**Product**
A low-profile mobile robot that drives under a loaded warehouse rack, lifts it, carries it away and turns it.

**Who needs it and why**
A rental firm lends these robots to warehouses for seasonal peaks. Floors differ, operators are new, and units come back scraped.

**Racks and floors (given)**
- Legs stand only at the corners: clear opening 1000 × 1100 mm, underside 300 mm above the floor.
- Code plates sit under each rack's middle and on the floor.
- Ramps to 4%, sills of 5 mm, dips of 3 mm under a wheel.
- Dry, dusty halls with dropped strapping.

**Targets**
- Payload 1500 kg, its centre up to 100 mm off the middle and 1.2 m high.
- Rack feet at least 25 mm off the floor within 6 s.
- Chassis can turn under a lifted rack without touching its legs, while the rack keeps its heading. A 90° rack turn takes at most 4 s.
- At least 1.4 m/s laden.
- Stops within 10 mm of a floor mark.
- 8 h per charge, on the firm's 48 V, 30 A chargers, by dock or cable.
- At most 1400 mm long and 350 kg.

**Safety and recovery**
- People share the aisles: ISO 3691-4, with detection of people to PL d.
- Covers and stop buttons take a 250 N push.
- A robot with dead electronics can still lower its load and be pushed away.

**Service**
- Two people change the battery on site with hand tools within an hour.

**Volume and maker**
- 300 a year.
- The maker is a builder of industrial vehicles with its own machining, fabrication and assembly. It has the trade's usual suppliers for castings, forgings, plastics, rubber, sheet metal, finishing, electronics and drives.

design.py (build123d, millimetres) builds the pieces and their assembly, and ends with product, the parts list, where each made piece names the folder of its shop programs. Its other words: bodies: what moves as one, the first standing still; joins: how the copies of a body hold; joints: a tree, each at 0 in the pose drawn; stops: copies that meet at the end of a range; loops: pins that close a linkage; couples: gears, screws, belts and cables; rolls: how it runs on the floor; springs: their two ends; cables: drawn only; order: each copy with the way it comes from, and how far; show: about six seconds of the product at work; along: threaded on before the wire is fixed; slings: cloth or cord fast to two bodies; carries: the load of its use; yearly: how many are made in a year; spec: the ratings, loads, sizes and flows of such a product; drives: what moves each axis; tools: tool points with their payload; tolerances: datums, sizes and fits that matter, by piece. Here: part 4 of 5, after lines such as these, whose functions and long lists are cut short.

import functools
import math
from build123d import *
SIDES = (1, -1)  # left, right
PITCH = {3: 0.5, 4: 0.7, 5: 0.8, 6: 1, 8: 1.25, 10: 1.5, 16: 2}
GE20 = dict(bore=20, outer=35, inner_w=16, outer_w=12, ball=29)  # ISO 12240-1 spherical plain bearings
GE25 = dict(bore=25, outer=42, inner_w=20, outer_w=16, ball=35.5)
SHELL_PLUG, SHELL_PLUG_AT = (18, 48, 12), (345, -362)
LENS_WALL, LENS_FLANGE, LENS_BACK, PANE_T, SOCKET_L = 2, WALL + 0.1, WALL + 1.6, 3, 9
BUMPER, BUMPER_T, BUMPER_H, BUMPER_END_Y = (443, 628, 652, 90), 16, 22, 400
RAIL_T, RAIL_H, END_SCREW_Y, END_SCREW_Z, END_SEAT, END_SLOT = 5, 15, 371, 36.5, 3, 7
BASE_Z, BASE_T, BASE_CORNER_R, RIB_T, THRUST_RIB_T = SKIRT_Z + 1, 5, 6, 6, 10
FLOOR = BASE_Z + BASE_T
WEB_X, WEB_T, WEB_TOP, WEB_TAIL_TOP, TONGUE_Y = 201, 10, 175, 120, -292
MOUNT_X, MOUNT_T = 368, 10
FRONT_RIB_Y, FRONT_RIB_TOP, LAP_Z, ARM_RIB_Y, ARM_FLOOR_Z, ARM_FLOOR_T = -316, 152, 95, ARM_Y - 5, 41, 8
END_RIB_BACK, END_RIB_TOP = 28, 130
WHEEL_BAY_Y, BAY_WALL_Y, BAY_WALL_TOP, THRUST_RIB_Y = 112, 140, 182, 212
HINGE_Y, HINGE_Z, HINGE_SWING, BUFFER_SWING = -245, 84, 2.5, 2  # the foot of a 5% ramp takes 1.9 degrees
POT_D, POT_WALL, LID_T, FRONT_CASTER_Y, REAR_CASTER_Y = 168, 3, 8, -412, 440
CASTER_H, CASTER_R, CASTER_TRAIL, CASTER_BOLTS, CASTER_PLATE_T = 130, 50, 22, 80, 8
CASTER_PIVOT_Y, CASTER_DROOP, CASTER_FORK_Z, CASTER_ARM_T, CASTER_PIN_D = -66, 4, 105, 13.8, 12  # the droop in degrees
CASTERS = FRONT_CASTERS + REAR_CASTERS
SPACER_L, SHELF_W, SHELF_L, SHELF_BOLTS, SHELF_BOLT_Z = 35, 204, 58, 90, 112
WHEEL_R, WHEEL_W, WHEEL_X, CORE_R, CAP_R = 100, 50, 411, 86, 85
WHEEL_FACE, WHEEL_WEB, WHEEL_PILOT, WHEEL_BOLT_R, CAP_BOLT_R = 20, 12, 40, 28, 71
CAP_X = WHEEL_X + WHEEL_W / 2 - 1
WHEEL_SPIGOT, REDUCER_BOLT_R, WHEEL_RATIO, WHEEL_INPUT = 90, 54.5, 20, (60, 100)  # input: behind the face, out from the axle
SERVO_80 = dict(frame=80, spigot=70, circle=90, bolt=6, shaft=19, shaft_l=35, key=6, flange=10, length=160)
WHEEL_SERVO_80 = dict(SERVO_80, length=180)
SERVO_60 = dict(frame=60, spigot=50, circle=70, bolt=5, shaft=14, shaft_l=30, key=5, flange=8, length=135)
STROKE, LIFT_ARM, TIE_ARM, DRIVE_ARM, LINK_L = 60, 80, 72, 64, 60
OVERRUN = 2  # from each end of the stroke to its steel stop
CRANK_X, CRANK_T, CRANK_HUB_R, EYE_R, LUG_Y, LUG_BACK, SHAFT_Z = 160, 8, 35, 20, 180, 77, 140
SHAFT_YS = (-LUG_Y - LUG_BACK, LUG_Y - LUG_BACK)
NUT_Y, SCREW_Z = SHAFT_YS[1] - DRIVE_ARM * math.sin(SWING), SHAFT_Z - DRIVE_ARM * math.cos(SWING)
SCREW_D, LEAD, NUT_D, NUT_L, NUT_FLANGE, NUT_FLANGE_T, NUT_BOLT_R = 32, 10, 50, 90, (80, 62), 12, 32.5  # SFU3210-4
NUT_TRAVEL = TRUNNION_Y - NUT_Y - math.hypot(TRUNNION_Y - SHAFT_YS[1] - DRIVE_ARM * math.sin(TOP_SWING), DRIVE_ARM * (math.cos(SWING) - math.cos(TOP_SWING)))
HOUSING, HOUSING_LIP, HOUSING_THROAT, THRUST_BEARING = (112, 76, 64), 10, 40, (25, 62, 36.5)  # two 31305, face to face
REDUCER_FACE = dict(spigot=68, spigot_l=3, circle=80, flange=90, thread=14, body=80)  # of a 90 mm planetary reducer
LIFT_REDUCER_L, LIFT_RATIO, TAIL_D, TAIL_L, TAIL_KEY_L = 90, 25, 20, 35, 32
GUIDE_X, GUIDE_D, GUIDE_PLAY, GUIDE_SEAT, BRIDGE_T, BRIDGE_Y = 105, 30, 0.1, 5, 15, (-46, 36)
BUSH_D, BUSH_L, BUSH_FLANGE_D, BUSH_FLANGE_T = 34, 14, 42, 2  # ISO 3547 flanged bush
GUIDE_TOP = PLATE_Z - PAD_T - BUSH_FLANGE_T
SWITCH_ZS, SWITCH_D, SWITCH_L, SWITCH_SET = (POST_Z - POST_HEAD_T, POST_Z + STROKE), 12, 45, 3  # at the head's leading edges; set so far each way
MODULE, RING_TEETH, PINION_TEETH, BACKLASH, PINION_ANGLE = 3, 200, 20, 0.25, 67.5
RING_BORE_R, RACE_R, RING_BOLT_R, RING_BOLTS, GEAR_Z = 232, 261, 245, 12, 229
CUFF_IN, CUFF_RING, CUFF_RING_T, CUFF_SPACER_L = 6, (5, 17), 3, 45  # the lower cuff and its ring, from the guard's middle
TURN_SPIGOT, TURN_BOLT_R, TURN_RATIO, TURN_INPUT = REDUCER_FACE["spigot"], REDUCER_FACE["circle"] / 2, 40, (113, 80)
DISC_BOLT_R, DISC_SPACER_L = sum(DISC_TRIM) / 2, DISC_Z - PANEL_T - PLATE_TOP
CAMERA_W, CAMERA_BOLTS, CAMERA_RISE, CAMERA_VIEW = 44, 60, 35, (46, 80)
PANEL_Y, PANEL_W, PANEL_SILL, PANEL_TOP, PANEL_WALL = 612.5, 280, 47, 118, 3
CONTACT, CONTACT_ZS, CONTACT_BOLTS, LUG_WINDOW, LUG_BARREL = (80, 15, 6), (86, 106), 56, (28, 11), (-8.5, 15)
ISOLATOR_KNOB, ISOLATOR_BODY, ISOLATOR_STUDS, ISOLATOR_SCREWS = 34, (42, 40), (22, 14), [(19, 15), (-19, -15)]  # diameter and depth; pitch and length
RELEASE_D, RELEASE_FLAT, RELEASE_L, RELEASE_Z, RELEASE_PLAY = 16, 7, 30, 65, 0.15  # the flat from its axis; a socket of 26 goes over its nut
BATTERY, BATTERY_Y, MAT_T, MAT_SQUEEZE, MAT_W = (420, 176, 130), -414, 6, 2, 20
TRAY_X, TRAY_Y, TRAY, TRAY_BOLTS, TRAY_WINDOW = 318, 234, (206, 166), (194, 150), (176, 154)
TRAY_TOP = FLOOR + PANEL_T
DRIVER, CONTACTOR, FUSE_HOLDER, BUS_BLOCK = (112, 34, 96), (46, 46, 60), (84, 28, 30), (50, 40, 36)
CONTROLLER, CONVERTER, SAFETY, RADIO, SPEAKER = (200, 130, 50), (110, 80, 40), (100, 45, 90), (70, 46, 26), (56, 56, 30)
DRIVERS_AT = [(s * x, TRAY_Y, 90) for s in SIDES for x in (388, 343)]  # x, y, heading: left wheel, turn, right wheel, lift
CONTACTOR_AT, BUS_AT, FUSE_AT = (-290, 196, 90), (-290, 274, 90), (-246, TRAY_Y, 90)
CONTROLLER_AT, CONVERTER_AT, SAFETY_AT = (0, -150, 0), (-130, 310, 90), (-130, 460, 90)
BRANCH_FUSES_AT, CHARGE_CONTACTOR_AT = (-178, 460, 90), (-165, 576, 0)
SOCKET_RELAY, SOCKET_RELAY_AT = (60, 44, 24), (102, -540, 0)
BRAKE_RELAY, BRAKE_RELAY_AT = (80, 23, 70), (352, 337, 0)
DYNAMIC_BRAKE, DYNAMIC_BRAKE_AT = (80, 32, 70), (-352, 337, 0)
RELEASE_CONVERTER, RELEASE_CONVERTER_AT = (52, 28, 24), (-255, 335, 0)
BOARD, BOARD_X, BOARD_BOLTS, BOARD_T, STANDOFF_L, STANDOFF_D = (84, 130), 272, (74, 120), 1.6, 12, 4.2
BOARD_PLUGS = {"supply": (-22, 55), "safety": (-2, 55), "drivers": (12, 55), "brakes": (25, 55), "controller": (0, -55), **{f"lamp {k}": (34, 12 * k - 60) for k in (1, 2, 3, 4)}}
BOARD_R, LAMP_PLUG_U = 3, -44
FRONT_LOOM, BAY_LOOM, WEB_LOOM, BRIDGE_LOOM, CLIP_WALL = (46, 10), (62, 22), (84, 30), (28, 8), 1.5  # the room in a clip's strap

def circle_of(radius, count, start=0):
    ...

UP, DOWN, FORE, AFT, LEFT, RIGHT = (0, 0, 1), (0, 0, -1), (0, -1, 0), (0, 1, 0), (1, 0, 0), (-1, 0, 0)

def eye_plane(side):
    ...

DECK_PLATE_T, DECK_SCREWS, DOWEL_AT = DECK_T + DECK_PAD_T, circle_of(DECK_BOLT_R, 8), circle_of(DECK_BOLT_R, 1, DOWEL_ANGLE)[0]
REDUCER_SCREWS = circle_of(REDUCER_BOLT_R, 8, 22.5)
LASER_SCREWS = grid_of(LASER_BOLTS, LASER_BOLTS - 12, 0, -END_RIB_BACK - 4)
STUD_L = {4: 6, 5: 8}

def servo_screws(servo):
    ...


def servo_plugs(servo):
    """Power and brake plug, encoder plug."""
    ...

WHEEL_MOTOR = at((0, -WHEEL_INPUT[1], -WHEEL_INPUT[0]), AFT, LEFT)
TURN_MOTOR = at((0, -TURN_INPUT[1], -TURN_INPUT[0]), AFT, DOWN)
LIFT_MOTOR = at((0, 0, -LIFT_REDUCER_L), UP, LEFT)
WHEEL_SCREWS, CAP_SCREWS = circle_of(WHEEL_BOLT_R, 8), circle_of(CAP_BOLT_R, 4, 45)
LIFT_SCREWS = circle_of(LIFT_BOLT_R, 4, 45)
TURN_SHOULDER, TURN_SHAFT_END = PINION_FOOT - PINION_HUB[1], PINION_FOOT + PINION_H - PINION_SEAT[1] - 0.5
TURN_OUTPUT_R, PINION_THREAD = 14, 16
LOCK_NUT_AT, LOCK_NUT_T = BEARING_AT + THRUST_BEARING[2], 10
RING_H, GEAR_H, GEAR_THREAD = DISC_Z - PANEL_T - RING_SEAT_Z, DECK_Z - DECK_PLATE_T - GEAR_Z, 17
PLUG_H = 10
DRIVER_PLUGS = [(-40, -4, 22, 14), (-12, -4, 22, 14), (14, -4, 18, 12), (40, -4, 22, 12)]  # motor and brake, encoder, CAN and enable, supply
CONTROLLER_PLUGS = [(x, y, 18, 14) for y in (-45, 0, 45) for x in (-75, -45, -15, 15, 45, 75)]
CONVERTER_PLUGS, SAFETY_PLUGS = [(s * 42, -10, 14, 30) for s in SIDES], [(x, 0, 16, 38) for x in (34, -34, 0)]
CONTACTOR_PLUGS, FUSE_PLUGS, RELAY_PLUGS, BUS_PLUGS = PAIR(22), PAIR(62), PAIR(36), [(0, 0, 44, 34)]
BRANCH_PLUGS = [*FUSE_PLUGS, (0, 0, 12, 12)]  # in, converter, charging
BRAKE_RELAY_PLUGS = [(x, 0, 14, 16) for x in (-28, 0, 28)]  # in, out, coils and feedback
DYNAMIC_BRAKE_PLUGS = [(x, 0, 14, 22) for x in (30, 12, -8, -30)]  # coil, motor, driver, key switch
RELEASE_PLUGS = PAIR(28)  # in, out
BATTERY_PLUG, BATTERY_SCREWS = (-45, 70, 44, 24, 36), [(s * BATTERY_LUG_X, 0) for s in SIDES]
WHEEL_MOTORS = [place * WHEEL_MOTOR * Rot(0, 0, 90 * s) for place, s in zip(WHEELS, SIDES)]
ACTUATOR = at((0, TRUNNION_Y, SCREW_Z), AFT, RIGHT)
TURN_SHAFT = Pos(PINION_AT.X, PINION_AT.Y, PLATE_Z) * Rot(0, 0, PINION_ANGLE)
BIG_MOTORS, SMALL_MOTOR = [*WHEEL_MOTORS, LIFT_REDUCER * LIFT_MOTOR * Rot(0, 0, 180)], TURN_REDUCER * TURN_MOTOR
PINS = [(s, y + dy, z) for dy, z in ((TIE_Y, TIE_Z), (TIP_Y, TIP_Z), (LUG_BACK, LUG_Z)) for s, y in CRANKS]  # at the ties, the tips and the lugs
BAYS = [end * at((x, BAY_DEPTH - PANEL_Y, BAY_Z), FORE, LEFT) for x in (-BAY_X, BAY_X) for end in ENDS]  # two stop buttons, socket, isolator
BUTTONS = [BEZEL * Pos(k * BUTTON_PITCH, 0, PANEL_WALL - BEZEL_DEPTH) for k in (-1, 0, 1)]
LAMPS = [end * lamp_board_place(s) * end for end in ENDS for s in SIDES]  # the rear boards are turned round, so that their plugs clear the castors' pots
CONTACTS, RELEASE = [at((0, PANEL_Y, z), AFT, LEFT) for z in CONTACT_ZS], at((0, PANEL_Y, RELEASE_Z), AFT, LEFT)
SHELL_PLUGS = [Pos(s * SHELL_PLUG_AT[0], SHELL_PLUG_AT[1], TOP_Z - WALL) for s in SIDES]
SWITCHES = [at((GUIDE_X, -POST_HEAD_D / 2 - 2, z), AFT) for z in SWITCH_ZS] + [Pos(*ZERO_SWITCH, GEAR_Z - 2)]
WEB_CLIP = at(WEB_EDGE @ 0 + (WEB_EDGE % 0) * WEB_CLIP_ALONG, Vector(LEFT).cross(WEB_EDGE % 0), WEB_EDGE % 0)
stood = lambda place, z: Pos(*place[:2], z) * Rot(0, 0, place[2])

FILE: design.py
# ---------------------------------------------------------------- the product

def some(name, *numbers):
    return [f"{name}-{k}" for k in numbers]


def lot(name, size, *which):
    """Copies that come in lots of one size: the first lot (0), or those named."""
    return [f"{name}-{k * size + i + 1}" for k in which or (0,) for i in range(size)]


def made(material, finish, *names, **more):
    return {name: {"folder": name.lower().replace(" ", "_"), "material": material, "finish": finish, **more} for name in names}


def standard(size, *names, **more):
    return {name: {"bought": size, **more} for name in names}


def bought(what, finish, material, grams, **more):
    return {"bought": what, "finish": finish, "material": material, "grams": grams, **more}


def tapped(size, depth, points, z=0, place=Location(), way=-1):
    return [{"male": False, "d": size, "pitch": PITCH[size], "from": (place * Pos(x, y, z)).position, "to": (place * Pos(x, y, z + way * depth)).position} for x, y in points]


def thread(male, size, pitch, start, end):
    return [{"male": male, "d": size, "pitch": pitch, "from": [0, 0, start], "to": [0, 0, end]}]


motor_seat = lambda servo, place: tapped(servo["bolt"], 14, servo_screws(servo), 0, place, 1)
spacer_threads = lambda size, length: thread(True, size, PITCH[size], 0, -STUD_L[size]) + thread(False, size, PITCH[size], length, length - 12)
S355, ALLOY, BLACK_COAT, SILVER = "structural steel S355", "alloy steel 42CrMo4", "#2a2b2d paint", "#a4abad paint"
BLACK_PLASTIC, BLUE_TRIM, CYAN = "#232426 plastic", "#1f45b4 paint", "#14f0f5 plastic"
LIFT_SERVO = "brushless servo motor 80 mm, 48 V 750 W, 2.4 N m (7.2 peak), 3000 rpm, with absolute encoder and 24 V spring brake 4 N m"
WHEEL_SERVO = "brushless traction servo motor 80 mm, 48 V 1000 W, 3.2 N m (9.6 peak), 3000 rpm, with safety encoder and 24 V spring brake 4 N m"
SMALL_SERVO = "brushless servo motor 60 mm, 48 V 400 W, 1.27 N m (3.8 peak), 3000 rpm, with absolute encoder and 24 V spring brake 1.5 N m"
WHEEL_GEAR = "right-angle planetary wheel reducer 20:1, flange output on paired taper bearings with lip seal, 200 N m, 9 kN radial"
LIFT_GEAR = "planetary reducer 90 mm 25:1, keyed hollow output 20 mm, 110 N m"
TURN_GEAR = "right-angle planetary reducer 90 mm 40:1, keyed shaft 22 mm on taper bearings, 110 N m, 3.2 kN radial"
CASTER = "spring-loaded twin-wheel swivel castor 100 mm, polyurethane, 800 kg on its stop, 6 mm of travel, preload adjustable from 350 to 600 N"
WHEEL = "drive wheel 200 x 50, polyurethane 93 Shore A on cast iron, 800 kg"
BALL_SCREW, SCREW_BEARING = "ball screw SFU3210-4 with flanged nut, 32 x 10, ends machined, 47 kN dynamic", "matched pair of taper roller bearings 31305 DF, 25 x 62 x 36.5, greased"
LINK_BEARING, PIVOT_BEARING = (f"spherical plain bearing GE{size['bore']} UK, maintenance-free, {size['bore']} x {size['outer']} x {size['inner_w']}" for size in (GE20, GE25))
SLEWING_RING = "slewing ring, sealed four-point ball bearing 464 x 606 x 34, with centring spigot, outside gear module 3, 200 teeth"
PANEL_THREAD, SWITCH_THREAD = thread(True, 22, 1.5, 0, -12), thread(True, SWITCH_D, 1, 0, -SWITCH_L)

# Cap screws are class 12.9 and button heads 10.9. All from M6 up and all cap screws take medium thread lock, as do those that are named for it; those that clamp plastics take none.
# The deck's screws are tightened to 50 N m (28 kN, 130 MPa under their washers), on seats that are free of coat.
PIECES = {
    **made(S355, BLACK_COAT, "Rear base", "Front base", "Main web", "Rocker web", "Wheel plate", "Front rib", "Arm rib", "Arm floor", "End rib", "Thrust rib", "Keel", "Bay wall", "Guide bridge", "Bridge rib",
           "Caster pot", "Caster lid", "Stop ring", "Bumper rail", "Panel post"),
    **made(S355, "grey paint", "Lift plate", "Lift lug", "Pinion guard"),
    **made(S355, "blackened steel", "Cross tube", "Bell crank", "Drive lever", "Link plate", "Tie bar", "Nut block", "Bearing housing", "Bearing spacer", "Stop sleeve"),
    **made(ALLOY, "steel", "Pivot pin", "Link pin", "Trunnion pin", "Guide post"),
    **made("case-hardening steel 16MnCr5", "steel", "Pinion"),
    **made("rubber NBR", "black rubber", "Hinge buffer", "Rest pad"),
    **made("foam", "black rubber", "Battery mat"),
    **made(S355, "zinc steel", "Shell bracket"),
    **made("steel DC01", "zinc steel", "Laser shelf"),
    **made("aluminium 5052-H32", "aluminium", "Signal tray", "Power tray", "Battery strap", "Bellows ring"),
    **made("aluminium 5052-H32", BLACK_COAT, "Centre disc", "Wheel cap"),
    **made("aluminium 6061-T6", BLACK_COAT, "Deck"),
    **made("aluminium 5052-H32", BLUE_TRIM, "Disc screw cover", "Wheel screw cover"),
    **made("ABS", SILVER, "Front shell", "Rear shell"),
    **made("PC-ABS V0", BLACK_PLASTIC, "Nose panel", "Tail panel"),
    **made("ABS", BLACK_PLASTIC, "End block", "Camera cup"),
    **made("PA12", "#55585a plastic", "Button bezel"),
    **made("PC", CYAN, "Left light lens", "Right light lens"),
    **made("PC", "#0c1630 plastic", "Sensor window"),
    **made("copper", "copper", "Charging contact"),
    **made("FR4", "green plastic", "Distribution board", "Lamp board"),
    **made(S355, "blackened steel", "Hinge housing"),
    **made("steel DC01", "blackened steel", "Pivot shim"),
    **standard("ISO4762 M3x8", "Board screw"),
    **standard("ISO4762 M5x10", "Keeper screw"),
    **standard("ISO4762 M5x20", "Turn motor screw"),
    **standard("ISO7380 M6x16", "Pivot screw", "Hinge housing screw, thread lock", "Pinion screw, thread lock"),
    **standard("ISO7380 M6x10", "Trunnion screw, thread lock"),
    **standard("ISO7380 M6x25", "Turn reducer screw"),
    **standard("ISO4026 M6x10", "Block set screw, thread lock"),
    **standard("ISO4026 M6x25", "Housing set screw, thread lock"),
    **standard("ISO4762 M6x20", "Motor screw", "Wheel reducer screw"),
    **standard("ISO4762 M6x70", "Lift reducer screw"),
    **standard("ISO4762 M8x16", "Caster screw"),
    **standard("ISO4762 M8x25", "Wheel screw", "Ball nut screw"),
    **standard("ISO4762 M8x30", "Ring screw"),
    **standard("ISO7380 M10x30", "Deck screw, thread lock", finish="blackened steel"),
    **standard("ISO7089 M10", "Deck washer", finish="blackened steel"),
    **standard("ISO2338 8x20", "Deck dowel"),
    **standard("ISO4762 M16x30", "Post screw, thread lock"),
    **standard("ISO7380 M4x8", "Tray screw", "Unit screw, thread lock", "Camera screw, thread lock", "Laser screw", "Panel screw", "Isolator screw"),
    **standard("ISO7380 M4x12", "Strap screw"),
    **standard("ISO7380 M4x8", "End block screw", finish="blackened steel"),
    **standard("ISO7380 M5x6", "Terminal screw, thread lock"),
    **standard("ISO7380 M5x8", "Contact screw"),
    **standard("CLINCH M5", "Shelf nut", "Bracket nut"),
    **standard("ISO7380 M5x10", "Shelf screw, thread lock", "Bracket screw, thread lock"),
    **standard("ISO7380 M5x10", "Shell screw", finish="zinc steel"),
    **standard("ISO10642 M4x12", "Wheel cap screw", "Disc screw", "Bellows ring screw"),
    **standard("TAPPING 2.9x9.5", "Depth camera screw", "Lamp screw"),
    **{name: bought("sensor nut M12 x 1, 4 high, 17 across flats", "nickel", "brass", 4, threads=thread(False, SWITCH_D, 1, 0, 4)) for name in ("Switch nut", "Button nut")},
    **standard("STANDOFF M3x12", "Board standoff"),
    "Shell spacer": bought("hex spacer M5 x 35, male and female", "zinc steel", "steel", 14, threads=spacer_threads(5, SPACER_L)),
    "Camera spacer": bought("hex spacer M4 x 35, male and female", "zinc steel", "steel", 10, threads=spacer_threads(4, CAMERA_RISE)),
    "Disc spacer": bought("hex spacer M4 x 25, male and female", "zinc steel", "steel", 8, threads=spacer_threads(4, DISC_SPACER_L)),
    "Bellows ring tape": bought("double-sided acrylic foam tape 10 x 0.5", "grey rubber", "foam", 4),
    "Bellows spacer": bought("hex spacer M4 x 45, male and female", "zinc steel", "steel", 13, threads=spacer_threads(4, CUFF_SPACER_L)),
    **{name: bought("large washer M6, 30 x 2", "zinc steel", "steel", 10) for name in ("Pinion washer", "Trunnion washer")},
    "Flanged bush": bought("wrapped PTFE bronze flanged bush ISO 3547 30 x 34 x 16, flange 42 x 2", "bronze", "bronze", 33),
    "Link bearing inner ring": bought(LINK_BEARING, "steel", "steel", 28),
    "Link bearing outer ring": bought(LINK_BEARING, "steel", "steel", 36),
    "Pivot bearing inner ring": bought(PIVOT_BEARING, "steel", "steel", 60),
    "Pivot bearing outer ring": bought(PIVOT_BEARING, "steel", "steel", 57),
    "Base plug": bought("snap-in blanking plug for a 46 hole in 5 mm plate", BLACK_PLASTIC, "PA6", 4, flexible=True),
    "Bellows": bought("folding bellows of coated polyester fabric, nine folds of 1 closed, 15 to 95 long, with self-adhesive hook-and-loop tape on both cuffs", "black rubber", "fabric", 220),
    "Screw key": bought("parallel key DIN 6885 A 6 x 6 x 32", "steel", "steel", 9),
    "Pinion key": bought("parallel key DIN 6885 A 6 x 6 x 28", "steel", "steel", 8),
    "Bearing lock nut": bought("bearing lock nut M25 x 1.5, self-locking", "blackened steel", "steel", 48, threads=thread(False, THRUST_BEARING[0], 1.5, 0, LOCK_NUT_T)),
    "Screw bearing inner ring": bought(SCREW_BEARING, "steel", "steel", 330),
    "Screw bearing outer ring": bought(SCREW_BEARING, "steel", "steel", 210),
    "Ball screw": bought(BALL_SCREW, "steel", "steel", 1450, threads=thread(True, THRUST_BEARING[0], 1.5, LOCK_NUT_AT - 2, LOCK_NUT_AT + LOCK_NUT_T + 2)),
    "Ball nut": bought(BALL_SCREW, "steel", "steel", 950),
    "Caster plate": bought(CASTER, "zinc steel", "steel", 950),
    "Caster fork": bought(CASTER, "zinc steel", "steel", 850),
    "Caster arm": bought(CASTER, "zinc steel", "steel", 420),
    "Caster spring": bought(CASTER, "#b3261e paint", "spring steel", 45),
    "Caster wheel": bought(CASTER, "#8c2f23 rubber", "polyurethane on steel", 1700),
    "Wheel core": bought(WHEEL, BLACK_COAT, "cast iron", 4400, threads=tapped(4, 10, CAP_SCREWS, CAP_X - MOUNT_X)),
    "Tyre": bought(WHEEL, "black rubber", "polyurethane", 480),
    "Wheel reducer": bought(WHEEL_GEAR, "#45484c paint", "steel", 4900, threads=tapped(6, 14, REDUCER_SCREWS) + motor_seat(SERVO_80, WHEEL_MOTOR)),
    "Wheel reducer flange": bought(WHEEL_GEAR, "steel", "steel", 1400, threads=tapped(8, 17, WHEEL_SCREWS, WHEEL_FACE)),
    "Wheel reducer input": bought(WHEEL_GEAR, "steel", "steel", 170),
    "Lift reducer": bought(LIFT_GEAR, "aluminium", "steel", 2500, threads=tapped(6, REDUCER_FACE["thread"], LIFT_SCREWS) + motor_seat(SERVO_80, LIFT_MOTOR)),
    "Lift reducer hub": bought(LIFT_GEAR, "steel", "steel", 440),
    "Lift reducer input": bought(LIFT_GEAR, "steel", "steel", 150),
    "Turn reducer": bought(TURN_GEAR, "aluminium", "steel", 3600, threads=tapped(6, REDUCER_FACE["thread"], circle_of(TURN_BOLT_R, 4, 45)) + motor_seat(SERVO_60, TURN_MOTOR)),
    "Turn reducer shaft": bought(TURN_GEAR, "steel", "steel", 700, threads=tapped(6, PINION_THREAD, [(0, 0)], TURN_SHAFT_END)),
    "Turn reducer input": bought(TURN_GEAR, "steel", "steel", 100),
    "Wheel motor": bought(WHEEL_SERVO, "black paint", "aluminium", 3000),
    "Wheel motor rotor": bought(WHEEL_SERVO, "steel", "steel", 950),
    "Lift motor": bought(LIFT_SERVO, "black paint", "aluminium", 2600),
    "Lift motor rotor": bought(LIFT_SERVO, "steel", "steel", 800),
    "Turn motor": bought(SMALL_SERVO, "black paint", "aluminium", 1400),
    "Turn motor rotor": bought(SMALL_SERVO, "steel", "steel", 350),
    "Slewing inner ring": bought(SLEWING_RING, "steel", "steel", 9500),
    "Slewing gear ring": bought(SLEWING_RING, "blackened steel", "steel", 12100, threads=tapped(10, GEAR_THREAD, DECK_SCREWS, GEAR_H)),
    "Battery": bought("lithium iron phosphate battery pack 48 V 40 Ah in a steel case, with its own fuse, BMS protection and thermistor", "#30353a paint", "steel", 19000, threads=tapped(4, 10, BATTERY_SCREWS, BATTERY[2])),
    "Servo driver": bought("servo driver 48 V 30 A (80 A peak), CANopen, with quick stop and safe torque off, which leaves the motor free; its brake output has its own 24 V input, and a diode for outside release", "black paint", "aluminium", 450),
    "Contactor": bought("DC contactor 48 V 150 A, 24 V coil with suppressor, precharge and mirror contact", BLACK_PLASTIC, "plastic", 350),
    "Bus block": bought("distribution block 58 V 125 A with a minus bar and four blade fuses of 40 A", "#c9c9c4 plastic", "plastic", 180),
    "Main fuse": bought("main fuse 80 V 100 A in its holder", BLACK_PLASTIC, "plastic", 110),
    "Branch fuses": bought("two-way fuse holder 58 V, with fuses of 10 A and 40 A", BLACK_PLASTIC, "plastic", 90),
    "Charge contactor": bought("DC contactor 48 V 50 A, normally open, 24 V coil with suppressor", BLACK_PLASTIC, "plastic", 300),
    "Brake relay": bought("safety relay 24 V, PL e, two force-guided make contacts of 6 A in series, with feedback contact", "yellow plastic", "plastic", 160),
    "Dynamic brake": bought("dynamic brake unit for a 48 V servo: relay with three break contacts of 30 A, mirror contact and 24 V coil, 3 x 0.47 ohm 25 W in star, and a brake release diode", "aluminium", "aluminium", 280),
    "Socket relay": bought("fused DC relay 58 V 50 A, normally open, with a 40 A fuse, 24 V coil and auxiliary contact", BLACK_PLASTIC, "plastic", 120),
    "Controller": bought("navigation controller 24 V 20 W with inertial unit, CAN, Ethernet and 24 V inputs and outputs", "#2c4f8a paint", "aluminium", 1300),
    "Converter": bought("DC-DC converter 48 V to 24 V 240 W, fused", "aluminium", "aluminium", 550),
    "Release converter": bought("potted DC-DC converter 48 V to 24 V 48 W, with a 3 A fuse at the live end of its supply lead", "black paint", "aluminium", 90),
    "Safety controller": bought("two-channel safety controller 24 V 4 W, PL d, with OSSD inputs, speed and ramp monitor (SLS, SS1-r) for two encoders, and tested outputs", "yellow plastic", "plastic", 350),
    "Radio": bought("Wi-Fi client module 24 V 4 W with two antennas", BLACK_PLASTIC, "plastic", 180),
    "Speaker": bought("loudspeaker 8 ohm 5 W", BLACK_PLASTIC, "plastic", 120),
    "Code camera": bought("code reading camera 24 V 3 W with ring light", BLACK_PLASTIC, "aluminium", 150),
    "Depth camera": bought("3D depth camera 24 V 3 W", "#141416 plastic", "aluminium", 90),
    "Laser scanner": bought("safety laser scanner 60 x 60, 24 V 4 W, PL b, 4 m protective field, scan plane 56 over its foot, with two OSSD outputs, field selection inputs and Ethernet", "#2e2f31 plastic", "plastic", 350, threads=tapped(4, 8, [(x, y + END_RIB_BACK) for x, y in LASER_SCREWS], way=1)),
    "Proximity switch": bought("inductive proximity switch M12 x 1, 24 V, range 4 mm", "nickel", "brass", 30, threads=SWITCH_THREAD),
    "Corner sensor": bought("diffuse photoelectric sensor 12 mm, 24 V", BLACK_PLASTIC, "plastic", 10),
    "Stop button": bought("emergency stop button 22 mm, two break contacts, 24 V", "#e8232a plastic", "plastic", 45, threads=PANEL_THREAD),
    "Stop button collar": bought("yellow collar for a 22 mm stop button", "#d9b310 plastic", "plastic", 2),
    "Charging socket": bought("charging socket 22 mm, four poles, 60 V 30 A", "#141416 plastic", "plastic", 35, threads=PANEL_THREAD),
    "Isolator switch": bought("battery isolator switch 48 V 100 A, flange mounted, two M8 studs with boots", "#b3261e plastic", "plastic", 180, threads=tapped(4, 7, ISOLATOR_SCREWS, -PANEL_WALL)),
    "Brake release switch": bought("key switch 16 mm with a flat, 24 V 3 A, three positions, two poles and a break contact", "nickel", "brass", 30, threads=thread(True, RELEASE_D, 1, 0, -12)),
    "Release switch nut": bought("panel nut M16 x 1, 3 high, 19 across flats", "nickel", "brass", 3, threads=thread(False, RELEASE_D, 1, 0, 3)),
    "Shell plug": bought("keyed and latching plug and socket, 12 poles, 24 V, on a self-adhesive holder", BLACK_PLASTIC, "plastic", 10),
    "Cable lug": bought("angled ring cable lug M5, 6 mm2", "nickel", "copper", 3),
    "Panel nut": bought("panel nut M22 x 1.5", BLACK_PLASTIC, "plastic", 3, threads=thread(False, 22, 1.5, 0, 6)),
    "Push button": bought("lit push button 12 mm, 24 V", "#707376 plastic", "stainless steel", 10, threads=thread(True, SWITCH_D, 1, 0, -12)),
    **{f"{name} loom clip": bought(f"push-on edge clip for {edge} mm plate, with a releasable strap for {room[0]} x {room[1]}", BLACK_PLASTIC, "PA6", 4, flexible=True)
       for name, edge, room in (("Front", RIB_T, FRONT_LOOM), ("Bay", RIB_T, BAY_LOOM), ("Web", WEB_T, WEB_LOOM))},
    "Bridge loom clip": bought("self-adhesive cable tie mount with a releasable strap", BLACK_PLASTIC, "PA6", 2),
    "Contact strip": bought("safety contact strip 22 x 16, self-adhesive, with 8k2 end resistor", "#2b2b2c rubber", "rubber", 330),
}

HAND = ("left", "right")
CORNER = ("front left", "front right", "rear left", "rear right")
MAIN_FRAME = ["Rear base-1", *lot("Main web", 2), "Thrust rib-1", *lot("Keel", 2), "End rib-2", *lot("Bay wall", 2), "Guide bridge-1", "Bridge rib-1"]
FLOOR_UNIT_SCREWS, NOSE_UNIT_SCREWS = (some("Unit screw, thread lock", *numbers) for numbers in (range(15, 31), range(31, 37)))
pins_of = lambda *numbers: [copy for name in ("Link pin", "Keeper screw", "Link bearing inner ring") for copy in some(name, *numbers)]
trunnions_of = lambda *numbers: [copy for name in ("Trunnion pin", "Trunnion washer", "Trunnion screw, thread lock") for copy in some(name, *numbers)]
BODIES = {
    "rear half": MAIN_FRAME,
    "front half": ["Front base-1", *lot("Rocker web", 2), *lot("Wheel plate", 2), "Front rib-1", *lot("Arm rib", 2), *lot("Arm floor", 2), "End rib-1", *lot("Caster pot", 2), *lot("Caster lid", 2), "Bumper rail-1", *lot("Panel post", 2),
                   *lot("Stop ring", 2), *lot("Hinge buffer", 2), *some("Pivot pin", 5, 6), *some("Pivot shim", 5, 6), *some("Pivot bearing inner ring", 5, 6), *lot("Pivot screw", 4, 4, 5),
                   *lot("Caster plate", 2), *lot("Caster screw", 8), *lot("Wheel reducer", 2), *lot("Wheel motor", 2),
                   *lot("Motor screw", 8), *lot("Wheel reducer screw", 16), "Battery mat-1", "Battery-1", "Battery strap-1", *lot("Strap screw", 4), "Radio-1", "Speaker-1", "Socket relay-1", *NOSE_UNIT_SCREWS,
                   "Laser shelf-1", "Laser scanner-1", *lot("Laser screw", 4), *lot("Shelf screw, thread lock", 2), *lot("Shell spacer", 2), *lot("Shelf nut", 2), *lot("Shell bracket", 2), *lot("Bracket nut", 2), *lot("Bracket screw, thread lock", 4), "Nose panel-1",
                   *lot("Panel screw", 4), "Stop button collar-1", "Stop button-1", "Charging socket-1", *some("Panel nut", 1, 3), "Depth camera-1", *lot("Depth camera screw", 2), "Contact strip-1",
                   *lot("End block", 2), *lot("End block screw", 2), "Front shell-1", *lot("Shell screw", 4), "Left light lens-1", "Right light lens-1", *lot("Lamp board", 2), *lot("Lamp screw", 4),
                   *lot("Sensor window", 2), *lot("Corner sensor", 2), "Button bezel-1", *lot("Push button", 3), *lot("Button nut", 3), *lot("Shell plug", 2), *lot("Front loom clip", 2)],
    **{f"{hand} wheel": [f"Wheel reducer flange-{k + 1}", f"Wheel core-{k + 1}", f"Tyre-{k + 1}", f"Wheel cap-{k + 1}", *lot("Wheel screw", 8, k), *lot("Wheel cap screw", 4, k), *lot("Wheel screw cover", 2, k)]
       for k, hand in enumerate(HAND)},
    **{f"{hand} wheel rotor": [f"Wheel motor rotor-{k + 1}", f"Wheel reducer input-{k + 1}"] for k, hand in enumerate(HAND)},
    **{f"{corner} caster fork": [f"Caster fork-{k + 1}", f"Caster spring-{k + 1}"] for k, corner in enumerate(CORNER)},
    **{f"{corner} caster arm": [f"Caster arm-{k + 1}"] for k, corner in enumerate(CORNER)},
    **{f"{corner} caster wheel": [f"Caster wheel-{k + 1}"] for k, corner in enumerate(CORNER)},
    "front crank": ["Cross tube-1", *lot("Bell crank", 4), *lot("Pivot bearing outer ring", 2), *pins_of(1, 2, 5, 6)],
    "rear crank": ["Cross tube-2", *lot("Bell crank", 4, 1), *lot("Drive lever", 2), *lot("Pivot bearing outer ring", 2, 1), *pins_of(3, 4, 7, 8), *some("Link bearing outer ring", 15, 16)],
    **{f"{hand} tie": [f"Tie bar-{k}", *some("Link bearing outer ring", k, k + 2)] for k, hand in enumerate(HAND, 1)},
    **{f"{corner} link": [f"Link plate-{k}", *some("Link bearing outer ring", k + 4, k + 8)] for k, corner in enumerate(CORNER, 1)},
    "lift actuator": ["Bearing housing-1", "Stop sleeve-1", *lot("Housing set screw, thread lock", 2), "Screw bearing outer ring-1", "Bearing spacer-1", "Lift reducer-1", *lot("Lift reducer screw", 4), "Lift motor-1", *lot("Motor screw", 4, 2),
                      *trunnions_of(1, 2), *some("Link bearing inner ring", 13, 14)],
    "ball nut": ["Ball nut-1", "Nut block-1", *lot("Ball nut screw", 4), *trunnions_of(3, 4), *some("Link bearing inner ring", 15, 16), *lot("Block set screw, thread lock", 2)],
    "lift screw": ["Ball screw-1", "Screw bearing inner ring-1", "Bearing lock nut-1", "Screw key-1", "Lift reducer hub-1"],
    "lift rotor": ["Lift motor rotor-1", "Lift reducer input-1"],
    "lift frame": ["Lift plate-1", "Pinion guard-1", "Bellows-1", *lot("Lift lug", 8), *pins_of(9, 10, 11, 12), *lot("Guide post", 2), *lot("Post screw, thread lock", 2), *lot("Rest pad", 2), "Slewing inner ring-1", *lot("Ring screw", RING_BOLTS),
                   "Turn reducer-1", "Turn motor-1", *lot("Turn motor screw", 4), *lot("Turn reducer screw", 4), *lot("Disc spacer", 4), "Centre disc-1", "Camera cup-1", *lot("Disc screw", 4),
                   *lot("Disc screw cover", 2), "Code camera-2", *some("Camera screw, thread lock", 3, 4), "Proximity switch-3", *some("Switch nut", 5, 6)],
    "deck": ["Deck-1", "Slewing gear ring-1", "Deck dowel-1", *lot("Deck washer", 8), *lot("Deck screw, thread lock", 8)],
    "pinion": ["Pinion-1", "Turn reducer shaft-1", "Pinion key-1", "Pinion washer-1", "Pinion screw, thread lock-1"],
    "turn rotor": ["Turn motor rotor-1", "Turn reducer input-1"],
}


def joined(how, one, *others):
    return [[other, one, how] for other in others]


def pairwise(how, these, those):
    return [[a, b, how] for a, b in zip(these, those)]


# Welds are MIG fillets, laid in a jig. The seats in both chassis halves are bored in the loose plates: spherical bearings and shims take up what the welds pull.
# Keels meet the thrust rib, and drive levers their tube, with a fillet of leg 8 on the outer face only: bearing housing and nut block swing in the inner corners.
# The bearings are pressed into their N7 seats with retaining compound. Each is also shut in: by shoulders, by the cheeks of its fork, or by its trunnion's washer.
JOINS = [
    *joined("weld", "Rear base-1", *lot("Main web", 2), "Thrust rib-1", *lot("Keel", 2), "End rib-2", *lot("Bay wall", 2), *some("Caster pot", 3, 4), "Bumper rail-2", *lot("Panel post", 2, 1)),
    *[join for k in (1, 2) for join in joined("weld", f"Main web-{k}", "Thrust rib-1", "End rib-2", f"Bay wall-{k}", "Guide bridge-1", "Bridge rib-1")],
    *[join for k in (1, 2) for join in joined("weld", f"Keel-{k}", "Thrust rib-1", "End rib-2")],
    *joined("weld", "Front base-1", *lot("Rocker web", 2), *lot("Wheel plate", 2), "Front rib-1", *lot("Arm rib", 2), "End rib-1", *lot("Caster pot", 2), "Bumper rail-1", *lot("Panel post", 2)),
    *[join for k in (1, 2) for join in joined("weld", f"Rocker web-{k}", "Front rib-1", "End rib-1", f"Arm rib-{k}", f"Stop ring-{k}")],
    *[join for k in (1, 2) for join in joined("weld", f"Wheel plate-{k}", "Front rib-1", f"Arm rib-{k}")],
    *[join for k in (1, 2) for join in joined("weld", f"Arm floor-{k}", f"Rocker web-{k}", f"Wheel plate-{k}", "Front rib-1", f"Arm rib-{k}")],
    *pairwise("weld", lot("Caster lid", 4), lot("Caster pot", 4)),
    *pairwise("weld", lot("Caster pot", 4), lot("Rocker web", 2) + lot("Main web", 2)),
    *joined("weld", "Cross tube-1", *lot("Bell crank", 4)),
    *joined("weld", "Cross tube-2", *lot("Bell crank", 4, 1), *lot("Drive lever", 2)),
    *joined("weld", "Lift plate-1", *lot("Lift lug", 8), "Pinion guard-1"),
    *joined("press", "Guide bridge-1", *lot("Flanged bush", 2)),
    *pairwise("press", lot("Pivot bearing outer ring", 6), some("Cross tube", 1, 1, 2, 2) + lot("Hinge housing", 2)),
    *pairwise("press", lot("Link bearing outer ring", 16), 2 * lot("Tie bar", 2) + 2 * lot("Link plate", 4) + lot("Keel", 2) + lot("Drive lever", 2)),
    *joined("glue", "Slewing gear ring-1", "Deck dowel-1"),
    *pairwise("press", lot("Shelf nut", 4) + lot("Bracket nut", 4), some("Laser shelf", 1, 1, 2, 2) + lot("Shell bracket", 4)),
    *joined("press", "Signal tray-1", *lot("Board standoff", 6)),
    *pairwise("clamp", lot("Front loom clip", 2) + lot("Bay loom clip", 2) + lot("Web loom clip", 2), some("Front rib", 1, 1) + lot("Bay wall", 2) + lot("Main web", 2)),
    *joined("glue", "Guide bridge-1", *lot("Bridge loom clip", 2)),
    *joined("snap", "Rear base-1", *lot("Base plug", 2)),
    *joined("glue", "Bellows-1", "Pinion guard-1", "Bellows ring-1"),  # by its tapes
    *joined("glue", "Bearing housing-1", "Stop sleeve-1"),
    *joined("glue", "Front base-1", "Battery mat-1"),
    *pairwise("glue", lot("Hinge buffer", 2), lot("Rocker web", 2)),
    *joined("glue", "Lift plate-1", *lot("Rest pad", 2)),
    *pairwise("glue", lot("Wheel screw cover", 4), some("Wheel cap", 1, 1, 2, 2)),
    *joined("glue", "Centre disc-1", *lot("Disc screw cover", 2), "Camera cup-1"),
    *pairwise("glue", lot("Contact strip", 2), lot("Bumper rail", 2)),
    *joined("glue", "Front shell-1", "Left light lens-1", "Right light lens-1", *lot("Sensor window", 2), "Button bezel-1", *lot("Shell plug", 2)),
    *joined("glue", "Rear shell-1", "Left light lens-2", "Right light lens-2"),
    *joined("glue", "Bellows ring tape-1", "Rear shell-1", "Bellows ring-1"),
    *pairwise("glue", lot("Corner sensor", 2), lot("Sensor window", 2)),
]


def hinge(name, on, moves, point, axis=LEFT, **more):
    return {"name": name, "type": "hinge", "on": on, "moves": moves, "at": point, "axis": axis, **more}


axis_of = lambda place: Plane(place).z_dir

JOINTS = [
    hinge("chassis hinge", "rear half", "front half", (0, HINGE_Y, HINGE_Z), range=[-HINGE_SWING, HINGE_SWING], holds_by="load"),  # the floor sets it, through the wheels
    *[hinge(f"{hand} wheel", "front half", f"{hand} wheel", (s * WHEEL_X, 0, WHEEL_R)) for s, hand in zip(SIDES, HAND)],
    *[hinge(f"{hand} wheel rotor", "front half", f"{hand} wheel rotor", place.position, AFT) for place, hand in zip(WHEEL_MOTORS, HAND)],
    *[hinge(f"{corner} caster swivel", "front half" if y < 0 else "rear half", f"{corner} caster fork", (x, y, CASTER_H - 12), UP) for corner, (x, y) in zip(CORNER, CASTERS)],
    *[hinge(f"{corner} caster droop", f"{corner} caster fork", f"{corner} caster arm", (x, y + CASTER_PIVOT_Y, CASTER_R), range=[-CASTER_DROOP, 0])
      for corner, (x, y) in zip(CORNER, CASTERS)],  # an arm leaves its stop only as its corner rises from the floor
    *[hinge(f"{corner} caster roll", f"{corner} caster arm", f"{corner} caster wheel", (x, y + CASTER_TRAIL, CASTER_R)) for corner, (x, y) in zip(CORNER, CASTERS)],
    {"name": "lift", "type": "slide", "on": "rear half", "moves": "lift frame", "at": (GUIDE_X, 0, GUIDE_TOP - BUSH_L / 2), "axis": UP, "range": [0, STROKE + OVERRUN]},  # it works over STROKE
    *[hinge(f"{end} crank", "rear half", f"{end} crank", (0, y, SHAFT_Z)) for end, y in zip(("front", "rear"), SHAFT_YS)],
    *[hinge(f"{hand} tie", "front crank", f"{hand} tie", (s * CRANK_X, y, z)) for hand, (s, y, z) in zip(HAND, PINS)],
    *[hinge(f"{corner} link", corner.split()[0] + " crank", f"{corner} link", (s * CRANK_X, y, z)) for corner, (s, y, z) in zip(CORNER, PINS[4:])],
    hinge("actuator swing", "rear half", "lift actuator", ACTUATOR.position),
    {"name": "ball nut", "type": "slide", "on": "lift actuator", "moves": "ball nut", "at": (0, NUT_Y, SCREW_Z), "axis": AFT, "range": [0, NUT_TRAVEL]},
    hinge("lift screw", "lift actuator", "lift screw", ACTUATOR.position, AFT),
    hinge("lift rotor", "lift actuator", "lift rotor", BIG_MOTORS[2].position, AFT),
    hinge("deck turn", "lift frame", "deck", (0, 0, GEAR_Z + GEAR_H / 2), UP),
    hinge("pinion", "lift frame", "pinion", TURN_SHAFT.position, UP),
    hinge("turn rotor", "lift frame", "turn rotor", SMALL_MOTOR.position, AFT),
]
LOOPS = [
    *[{"between": [f"{corner} link", "lift frame"], "at": (s * CRANK_X, y, z), "axis": LEFT} for corner, (s, y, z) in zip(CORNER, PINS[8:])],
    *[{"between": [f"{hand} tie", "rear crank"], "at": (s * CRANK_X, y, z), "axis": LEFT} for hand, (s, y, z) in zip(HAND, PINS[2:])],
    {"between": ["ball nut", "rear crank"], "at": (0, NUT_Y, SCREW_Z), "axis": LEFT},
]
COUPLES = [
    *[{"follows": f"{hand} wheel rotor", "drive": f"{hand} wheel", "ratio": s * WHEEL_RATIO, "between": [f"Wheel reducer input-{k}", f"Wheel reducer flange-{k}"], "unit": True} for k, s, hand in zip((1, 2), SIDES, HAND)],
    {"follows": "lift screw", "drive": "ball nut", "ratio": -360 / LEAD, "between": ["Ball screw-1", "Ball nut-1"], "unit": True},
    {"follows": "lift rotor", "drive": "lift screw", "ratio": LIFT_RATIO, "between": ["Lift reducer input-1", "Lift reducer hub-1"], "unit": True},
    {"follows": "pinion", "drive": "deck turn", "ratio": -RING_TEETH / PINION_TEETH, "between": ["Pinion-1", "Slewing gear ring-1"]},
    {"follows": "turn rotor", "drive": "pinion", "ratio": TURN_RATIO, "between": ["Turn reducer input-1", "Turn reducer shaft-1"], "unit": True},
]


def put(copies, way=UP, travel=260, **more):
    return {"put": [copies] if isinstance(copies, str) else copies, "from": list(way), "travel": travel, **more}


def led(copies, *moves):
    return {"put": [copies] if isinstance(copies, str) else copies, "path": [list(move) for move in moves]}


def group(name, first, *steps):
    return {"group": name, "steps": [{"put": [first] if isinstance(first, str) else first}, *steps]}


def welded_frame(k):
    return [*[put(f"Caster pot-{i}") for i in (2 * k - 1, 2 * k)], put(lot("Caster lid", 2, k - 1)), put(lot("Panel post", 2, k - 1)), put(f"Bumper rail-{k}")]


def casters(k):
    return [*[put([f"Caster {name}-{i}" for name in ("plate", "fork", "arm", "spring", "wheel")], DOWN, 120) for i in (2 * k - 1, 2 * k)], put(lot("Caster screw", 8, k - 1), DOWN, 120)]


def bearing(name, k, way, travel=24):
    return put([f"{name} bearing inner ring-{k}", f"{name} bearing outer ring-{k}"], way, travel)


def crank_shaft(k):
    levers = [put(f"Drive lever-{i + 1}", out, 180) for i, out in enumerate(OUT)] if k == 2 else []
    cheeks = [put(f"Bell crank-{4 * k - 3 + 2 * i + outer}", out, 60) for outer in (0, 1) for i, out in enumerate(OUT)]
    eyes = [bearing("Link", i + 15, out) for i, out in enumerate(OUT)] if k == 2 else []
    return group(f"crank shaft {k}", f"Cross tube-{k}", *levers, *cheeks, *eyes, *[bearing("Pivot", 2 * k - 1 + i, out) for i, out in enumerate(OUT)])


def with_bearings(name, k, numbers, way, travel):
    """A tie or link takes its two bearings on the bench, and goes in between its cheeks."""
    return [group(f"{name.lower()} {k}", f"{name}-{k}", *[bearing("Link", i, LEFT) for i in numbers]), put(f"@{name.lower()} {k}", way, travel)]


def hinge_bearing(k):
    out, inward = OUT[k - 1], OUT[2 - k]
    return [group(f"hinge bearing {k}", f"Hinge housing-{k}", bearing("Pivot", k + 4, out)), put(f"@hinge bearing {k}", inward, 30), put(lot("Hinge housing screw, thread lock", 4, k - 1), inward, 20)]


def pinned(*numbers, inward=42, past=()):
    """Link pins and their screws go in from the middle of the robot."""
    return [led(f"{name}-{k}", (SIDES[k % 2] * inward, 0, 0), *past, RISE) for k in numbers for name in ("Link pin", "Keeper screw")]


def trunnion_pin(k):
    """It takes its washer on the bench."""
    out = OUT[1 - k % 2]
    return group(f"trunnion {k}", f"Trunnion pin-{k}", put(f"Trunnion washer-{k}", out, 10), put(f"Trunnion screw, thread lock-{k}", out, 20))


def pivots(*numbers):
    return [step for k in numbers for out in [OUT[1 - k % 2]] for step in (put(f"Pivot shim-{k}", out, 10), put(f"Pivot pin-{k}", out, 42), put(lot("Pivot screw", 4, k - 1), out, 20))]


def stop_pin(k):
    """It goes in under the rear cross tube."""
    moves = (SIDES[k % 2] * 108, 0, 0), (0, 0, -55), (0, 140, 0), RISE
    return [led(f"Pivot pin-{k}", *moves), led(lot("Pivot screw", 4, k - 1), *moves)]


def electrics_tray(name, *steps):
    return [group(name.lower(), f"{name}-1", *steps), put("@" + name.lower())]


def shell_bracket(k):
    return [group(f"bracket {k}", f"Shell bracket-{k}", put(f"Bracket nut-{k}", DOWN, 80)), put(f"@bracket {k}")]


def wheel_drive(k):
    out, s = OUT[k - 1], SIDES[k - 1]
    return [group(f"gearmotor {k}", [f"Wheel reducer-{k}", f"Wheel reducer flange-{k}", f"Wheel reducer input-{k}"], put([f"Wheel motor-{k}", f"Wheel motor rotor-{k}"], FORE, 40), put(lot("Motor screw", 4, k - 1), FORE, 170)),
            led(f"@gearmotor {k}", (-s * 26, 0, 0), (0, 0, 200)), put(lot("Wheel reducer screw", 8, k - 1), out, 30), *shell_bracket(k), put(lot("Bracket screw, thread lock", 2, k - 1), out, 20),
            put([f"Wheel core-{k}", f"Tyre-{k}"], out, 60), put(lot("Wheel screw", 8, k - 1), out, 70), put(f"Wheel cap-{k}", out, 20), put(lot("Wheel cap screw", 4, k - 1), out, 20), put(lot("Wheel screw cover", 2, k - 1), out, 20)]


def laser_and_panel(k):
    out, back = (FORE, AFT) if k == 1 else (AFT, FORE)
    panel = "Nose panel-1" if k == 1 else "Tail panel-1"
    middle = [put("Charging socket-1", out, 60), put("Panel nut-3", back, 50), put("Depth camera-1", back, 30), put(lot("Depth camera screw", 2), back, 40)] if k == 1 else [
        put("Isolator switch-1", back, 50), put(lot("Isolator screw", 2), out, 30), put("Brake release switch-1", out, 40), put("Release switch nut-1", back, 40),
        put(lot("Charging contact", 2), out, 20), *[put(lot(name, count), back, 30) for name, count in (("Contact screw", 4), ("Cable lug", 2), ("Terminal screw, thread lock", 2))]]
    return [group(f"laser {k}", f"Laser shelf-{k}", put(lot("Shelf nut", 2, k - 1), DOWN, 40), put(f"Laser scanner-{k}"), put(lot("Laser screw", 4, k - 1), DOWN, 40), put(lot("Shell spacer", 2, k - 1))),
            put(f"@laser {k}"), put(lot("Shelf screw, thread lock", 2, k - 1), out, 120),
            group(f"panel {k}", panel, put(f"Stop button collar-{k}", out, 20), put(f"Stop button-{k}", out, 60), put(f"Panel nut-{k}", back, 50), *middle),
            put(f"@panel {k}", out, 70), put(lot("Panel screw", 4, k - 1), out, 20),
            put(f"Contact strip-{k}", out, 260), *[step for i in (0, 1) for way in [OUT[(i + k + 1) % 2]] for step in (put(f"End block-{2 * k - 1 + i}", way, 30), put(f"End block screw-{2 * k - 1 + i}", way, 30))]]


def dressed_shell(k, name):
    steps = []
    for i, lens in enumerate(("Left light lens", "Right light lens")):
        inward = -axis_of(LAMPS[2 * k - 2 + i])
        steps += [led(f"{lens}-{k}", inward * 12, (0, 0, -70)), put(f"Lamp board-{2 * k - 1 + i}", inward, 30), put(lot("Lamp screw", 2, 2 * k - 2 + i), inward, 30)]
        if k == 1:
            steps += [put(f"Sensor window-{i + 1}", eye_plane(SIDES[i]).z_dir, 20), put(f"Corner sensor-{i + 1}", -eye_plane(SIDES[i]).z_dir, 30)]
    if k == 1:
        steps += [put("Button bezel-1", FORE, 20), put(lot("Push button", 3), FORE, 40), put(lot("Button nut", 3), AFT, 30), put(lot("Shell plug", 2), DOWN, 160)]
    return [group(name, f"{name.capitalize()}-1", *steps), put("@" + name), put(lot("Shell screw", 4, k - 1))]


OUT, RISE, PAST_TUBE = (LEFT, RIGHT), (0, 0, 260), (0, -22, 0)
# Each weldment gets its small threads and its coat after its last seam; the harness is laid into its clips before the shells go on. Neither is a step here
# Deck and bellows come off from above, and free both shells (the rear one with the bellows' ring) and the battery; the lift actuator comes out on its four trunnion pins.
ORDER = [
    {"put": ["Rear base-1"]}, put(lot("Main web", 2)), put("Thrust rib-1"), put(lot("Keel", 2)), put("End rib-2"), put(lot("Bay wall", 2)), put("Bridge rib-1"), put("Guide bridge-1"), *welded_frame(2),
    put(lot("Flanged bush", 2)), *[bearing("Link", k + 13, out) for k, out in enumerate(OUT)], *hinge_bearing(1), *hinge_bearing(2), *casters(2),
    *electrics_tray("Signal tray", put(lot("Board standoff", 6), DOWN, 20), put("Distribution board-1"), put(lot("Board screw", 6)), put(lot("Servo driver", 2)), put(lot("Unit screw, thread lock", 4))),
    *electrics_tray("Power tray", put([*some("Servo driver", 3, 4), "Contactor-1", "Bus block-1", "Main fuse-1"]), put(some("Unit screw, thread lock", *range(5, 15)))), put(lot("Tray screw", 8)),
    *shell_bracket(3), *shell_bracket(4), put(lot("Bracket screw, thread lock", 4, 1), AFT, 20),
    group("bearing housing", "Bearing housing-1", put("Stop sleeve-1", FORE, 20)),
    group("lift actuator", ["Ball screw-1", "Ball nut-1"], put("Nut block-1", AFT, 270), put(lot("Ball nut screw", 4), FORE, 30), put("@bearing housing", AFT, 140),
          put(["Screw bearing inner ring-1", "Screw bearing outer ring-1"], AFT, 90), put("Bearing lock nut-1", AFT, 60), put("Bearing spacer-1", AFT, 60), put("Screw key-1", RIGHT, 60),
          put(["Lift reducer-1", "Lift reducer hub-1", "Lift reducer input-1"], AFT, 40), led(lot("Lift reducer screw", 4), (0, -80, 0), RISE), put(["Lift motor-1", "Lift motor rotor-1"], AFT, 40), put(lot("Motor screw", 4, 2), AFT, 170)),
    put("@lift actuator"), *[trunnion_pin(k) for k in (1, 2, 3, 4)], *[put(f"@trunnion {k + 1}", out, 42) for k, out in enumerate(OUT)], put(lot("Housing set screw, thread lock", 2)),
    put(["Controller-1", "Converter-1", "Safety controller-1", "Branch fuses-1", "Charge contactor-1", "Brake relay-1", "Dynamic brake-1", "Release converter-1"]), put(FLOOR_UNIT_SCREWS),
    put(lot("Camera spacer", 2)), led("Code camera-1", (0, 0, 33), (0, -120, 0), (0, 0, 200)), put(some("Camera screw, thread lock", 1, 2), UP, 60),
    put(lot("Proximity switch", 2), FORE, 50), put(lot("Switch nut", 2), FORE, 40), led(lot("Switch nut", 2, 1), (0, 20, 0), (0, 0, -8), (0, 70, 0), (0, 0, 200)),
    crank_shaft(1), crank_shaft(2), put(["@crank shaft 1"]), put(["@crank shaft 2"]), *pivots(1, 2, 3, 4), *[led(f"@trunnion {k}", (s * 42, 0, 0), PAST_TUBE, RISE) for k, s in zip((3, 4), SIDES)],
    led(lot("Block set screw, thread lock", 2), (0, 50, 0), RISE),
    *[step for k in (1, 2) for step in with_bearings("Tie bar", k, (k, k + 2), FORE, 430)], *pinned(1, 2, past=[(0, -30, 0)]), *pinned(3, 4, past=[(0, 80, 0)]),
    *[step for k in (1, 2, 3, 4) for step in with_bearings("Link plate", k, (k + 4, k + 8), UP, 260)], *pinned(5, 6, 7, 8),
    group("front half", "Front base-1", put(lot("Rocker web", 2)), put("Front rib-1"), put("End rib-1"), put(lot("Wheel plate", 2)), put(lot("Arm rib", 2)), put(lot("Arm floor", 2)),
          *[put(f"Stop ring-{k + 1}", inward, 20) for k, inward in enumerate(OUT[::-1])], *welded_frame(1), *[put(f"Hinge buffer-{k + 1}", out, 20) for k, out in enumerate(OUT)], *casters(1)),
    put("@front half", DOWN), *pivots(5, 6), *stop_pin(7), *stop_pin(8), *wheel_drive(1), *wheel_drive(2),
    put(lot("Front loom clip", 2) + lot("Bay loom clip", 2) + lot("Bridge loom clip", 2)), put(lot("Web loom clip", 2), axis_of(WEB_CLIP), 100),
    group("turn gearmotor", ["Turn reducer-1", "Turn reducer shaft-1", "Turn reducer input-1"], put(["Turn motor-1", "Turn motor rotor-1"], AFT, 40), put(lot("Turn motor screw", 4), AFT, 140)),
    group("lift frame", "Lift plate-1", put(lot("Lift lug", 8), DOWN), put("Pinion guard-1"), put(lot("Rest pad", 2), DOWN),
          put("@turn gearmotor", DOWN, 60), put(lot("Turn reducer screw", 4)), put("Proximity switch-3", DOWN, 50), put("Switch nut-5", DOWN, 50), put("Switch nut-6"), put("Code camera-2"), put(some("Camera screw, thread lock", 3, 4))),
    put("@lift frame"), *pinned(9, 10, 11, 12, inward=90), put(lot("Guide post", 2), DOWN), put(lot("Post screw, thread lock", 2)), put(lot("Base plug", 2), DOWN, 20),
    led("Pinion key-1", Vector(6, 0).rotate(Axis.Z, PINION_ANGLE), RISE), put(["Slewing inner ring-1", "Slewing gear ring-1"]), put(lot("Ring screw", RING_BOLTS)), put("Pinion-1"), put("Pinion washer-1"), put("Pinion screw, thread lock-1"),
    put(lot("Disc spacer", 4)), group("centre disc", "Centre disc-1", put("Camera cup-1", DOWN, 30)), put("@centre disc"), put(lot("Disc screw", 4)), put(lot("Disc screw cover", 2)),
    put(["Radio-1", "Speaker-1", "Socket relay-1"]), put(NOSE_UNIT_SCREWS), *laser_and_panel(1), *laser_and_panel(2),
    put("Battery mat-1"), put("Battery-1"), put("Battery strap-1"), put(lot("Strap screw", 4)),
    put(lot("Bellows spacer", 2)), *dressed_shell(1, "front shell"), *dressed_shell(2, "rear shell"), put("Bellows ring tape-1"), put("Bellows ring-1"), put(lot("Bellows ring screw", 2)), put("Bellows-1"),
    put("Deck dowel-1"), put("Deck-1"), put(lot("Deck washer", 8)), put(lot("Deck screw, thread lock", 8)),
]


# ---------------------------------------------------------------- cables

def cable(d, finish, *runs):
    """Each run is a body and the corners of the cable's way on it; between two runs it hangs free."""
    through = []
    for body, *corners in runs:
        corners = [Vector(corner) for corner in corners]
        ways = [(b - a).normalized() for a, b in zip(corners, corners[1:])]
        through.append([body, corners[0], ways[0]])
        for corner, before, after in zip(corners[1:], ways, ways[1:]):
            if (reach := BEND * d * math.tan(math.radians(before.get_angle(after)) / 2)) > 0.5:
                through += [[body, corner - before * reach, before], [body, corner + after * reach, after]]
        through.append([body, corners[-1], ways[-1]])
    return {"d": d, "finish": finish + " rubber", "through": through}


def plugs_of(size, place, plugs, floor=FLOOR):
    return [(stood(place, floor) * Pos(x, y, size[2] + PLUG_H)).position for x, y, _, _ in plugs]


def up(plug, z, x=0, y=0):
    """Straight up from a plug, or from a way beside its middle."""
    return [plug + Vector(x, y), Vector(plug.X + x, plug.Y + y, z)]


def down(plug, z, x=0, y=0):
    return up(plug, z, x, y)[::-1]


def out_of(place, reach, z):
    """Out of the back of a lamp or sensor, and up past the caster."""
    return [place.position, *up((place * Pos(0, 0, -reach)).position, z)]


def lane_x(side, lane):
    return side * (LOOM_X + LANE * lane)


def from_nose(side, lane, *start):
    """Low over a front caster, and up to its clip."""
    x = lane_x(side, lane)
    return [*start, (x, LOOM_Y, OVER_LID), (x, LOOM_Y + 60, OVER_LID), (x, FRONT_RIB_Y - 20, LOOM_Z)]


def from_shell(side, lane, shift):
    """A service loop of 300 from a shell plug: the shell is raised on it until a hand reaches the latch."""
    x, plug = lane_x(side, lane), (SHELL_PLUGS[side < 0] * Pos(side * shift, -SHELL_PLUG[1] / 2, -SHELL_PLUG[2] / 2)).position
    return [plug, (plug.X, LOOM_Y - shift, plug.Z), (x, LOOM_Y - shift, plug.Z), (x, FRONT_RIB_Y - 20, LOOM_Z)]


def on_shell(d, finish, side, way, *start):
    """Along the inside of the front shell to its socket."""
    socket = (SHELL_PLUGS[side < 0] * Pos(side * SHELL_PLUG[0] / 2, LANE * (way + 1), -SHELL_PLUG[2] / 2)).position
    x = socket.X + side * (22 + 8 * way)
    return cable(d, finish, (FRONT, *start, (x, LOOM_Y + 10, LOOM_Z), (x, socket.Y, socket.Z), socket))


def to_controller(d, side, lane, port, start):
    """Past the hinge, and across to the rear half in a loop."""
    x, y = lane_x(side, lane), CROSSING_Y + LANE * (lane + 4)
    return cable(d, "grey", (FRONT, *start, (x, -230, LOOM_Z), (x, y - 65, HIGH_Z), (x, y - 45, HIGH_Z)), (REAR, (x - side * 45, y, HIGH_Z), (side * 125, y, HIGH_Z), *down(PORTS[port], HIGH_Z)))


def to_rear(finish, side, lane, start, end):
    """Across to the rear half in an S behind the hinge, and over the bay wall."""
    x = lane_x(side, lane)
    return cable(THIN, finish, (FRONT, *start, (x, CROSSING_Y - 60, LOOM_Z)), (REAR, (x, CROSSING_Y, HIGH_Z), (x, BAY_WALL_Y + 20, HIGH_Z), *end))


def across_bays(y, z, side):
    """Over both main webs, between the lift's cranks and the turn reducer."""
    return [(s * side * WEB_X, CROSS_Y + y, z) for s in SIDES]


def wheel_cables(side, driver):
    x, (power_y, encoder_y) = side * (MOUNT_X - WHEEL_INPUT[0]), [z - WHEEL_INPUT[1] for _, _, z in servo_plugs(WHEEL_SERVO_80)]
    z, inner, lane = WHEEL_R + 46, x - side * 26, x - side * 22
    return [cable(MOTOR, "orange", (FRONT, (x, power_y + 9, z), (x, -150, z)), (REAR, (lane, -55, HIGH_Z), (lane, driver[0].Y, HIGH_Z), *down(driver[0], HIGH_Z))),
            cable(THIN, "green", (FRONT, (x - side * 10, encoder_y, z), (inner, encoder_y, z), (inner, -150, z)), (REAR, (inner, -90, POWER_Z), (inner, driver[1].Y, POWER_Z), *down(driver[1], POWER_Z)))]


FRONT, REAR, LIFT = "front half", "rear half", "lift frame"
THICK, MOTOR, DATA, THIN, BEND = 7, 8, 5, 4, 3.5  # diameters, and the bend radius in diameters
LANE, LOOM_X, LOOM_Y, LOOM_Z, HIGH_Z, POWER_Z, CROSSING_Y, CROSS_Y = 6, 240, -440, 158, 201, 189, -120, 244
OVER_LID, OVER_BRIDGE = CASTER_H + LID_T + 6, GUIDE_TOP + 5
PORTS = plugs_of(CONTROLLER, CONTROLLER_AT, CONTROLLER_PLUGS)
LEFT_DRIVER, TURN_DRIVER, RIGHT_DRIVER, LIFT_DRIVER = [plugs_of(DRIVER, place, DRIVER_PLUGS, TRAY_TOP) for place in DRIVERS_AT]
FUSE_OUT, FUSE_IN = plugs_of(FUSE_HOLDER, FUSE_AT, FUSE_PLUGS, TRAY_TOP)
CONTACTOR_OUT, CONTACTOR_IN = plugs_of(CONTACTOR, CONTACTOR_AT, CONTACTOR_PLUGS, TRAY_TOP)
CONVERTER_IN, CONVERTER_OUT = plugs_of(CONVERTER, CONVERTER_AT, CONVERTER_PLUGS)
SAFETY_LOOPS, SAFETY_LINKS, SAFETY_SENSORS = plugs_of(SAFETY, SAFETY_AT, SAFETY_PLUGS)
BRANCH_IN, BRANCH_CONVERTER, BRANCH_CHARGE = plugs_of(FUSE_HOLDER, BRANCH_FUSES_AT, BRANCH_PLUGS)
CHARGE_IN, CHARGE_OUT = plugs_of(CONTACTOR, CHARGE_CONTACTOR_AT, CONTACTOR_PLUGS)
RELAY_OUT, RELAY_IN = plugs_of(SOCKET_RELAY, SOCKET_RELAY_AT, RELAY_PLUGS)
BRAKES_IN, BRAKES_OUT, BRAKES_COIL = plugs_of(BRAKE_RELAY, BRAKE_RELAY_AT, BRAKE_RELAY_PLUGS)
LOWERING_COIL, LOWERING_MOTOR, LOWERING_DRIVER, LOWERING_KEY = plugs_of(DYNAMIC_BRAKE, DYNAMIC_BRAKE_AT, DYNAMIC_BRAKE_PLUGS)
RELEASE_IN, RELEASE_OUT = plugs_of(RELEASE_CONVERTER, RELEASE_CONVERTER_AT, RELEASE_PLUGS)
BUS = plugs_of(BUS_BLOCK, BUS_AT, BUS_PLUGS, TRAY_TOP)[0]
ON_BOARD = {name: Vector(BOARD_X + x, TRAY_Y + y, FLOOR + STANDOFF_L + BOARD_T) for name, (x, y) in BOARD_PLUGS.items()}
PLUS, MANAGEMENT, MINUS = [Vector(BATTERY_PLUG[0] + x, BATTERY_Y + BATTERY_PLUG[1] + BATTERY_PLUG[3] / 2, POWER_Z) for x in (-15, 0, 15)]
LIFT_PLUGS, TURN_PLUGS = [[(place * Pos(plug)).position for plug in servo_plugs(servo)] for place, servo in ((BIG_MOTORS[2], SERVO_80), (SMALL_MOTOR, SERVO_60))]
FRONT_STOP, REAR_STOP, SOCKET, KEY_SWITCH = [(place * Pos(0, 0, -depth)).position for place, depth in zip((*BAYS[:3], RELEASE), (40, 40, 30, RELEASE_L))]
ISOLATOR_IN, ISOLATOR_OUT = [(BAYS[3] * Pos(s * ISOLATOR_STUDS[0] / 2, 0, -PANEL_WALL - ISOLATOR_BODY[1] - ISOLATOR_STUDS[1])).position for s in SIDES]
BUTTON_BACKS, SWITCH_BACKS = [[(place * Pos(0, 0, -depth)).position for place in places] for places, depth in ((BUTTONS, 22), (SWITCHES, SWITCH_L))]
LAMP_LEADS = [out_of(place * Pos(LAMP_PLUG_U, 0), 15, OVER_LID + 4) for place in LAMPS]
EYE_LEADS = [out_of(eye_plane(s).location * Pos(0, 0, -19 - PANE_T), 15, OVER_LID + 4) for s in SIDES]
STRIP_LEADS = [[(12 - BUMPER[0], s * (BUMPER_END_Y + 4), z) for z in (END_SCREW_Z + BUMPER_H / 2, OVER_LID)] for s in (-1, 1)]
MINUS_LUG, PLUS_LUG = [(place * Pos(LUG_BARREL[0], 0, -LUG_BARREL[1])).position for place in CONTACTS]
ASIDE = Vector(3, 0, 0)
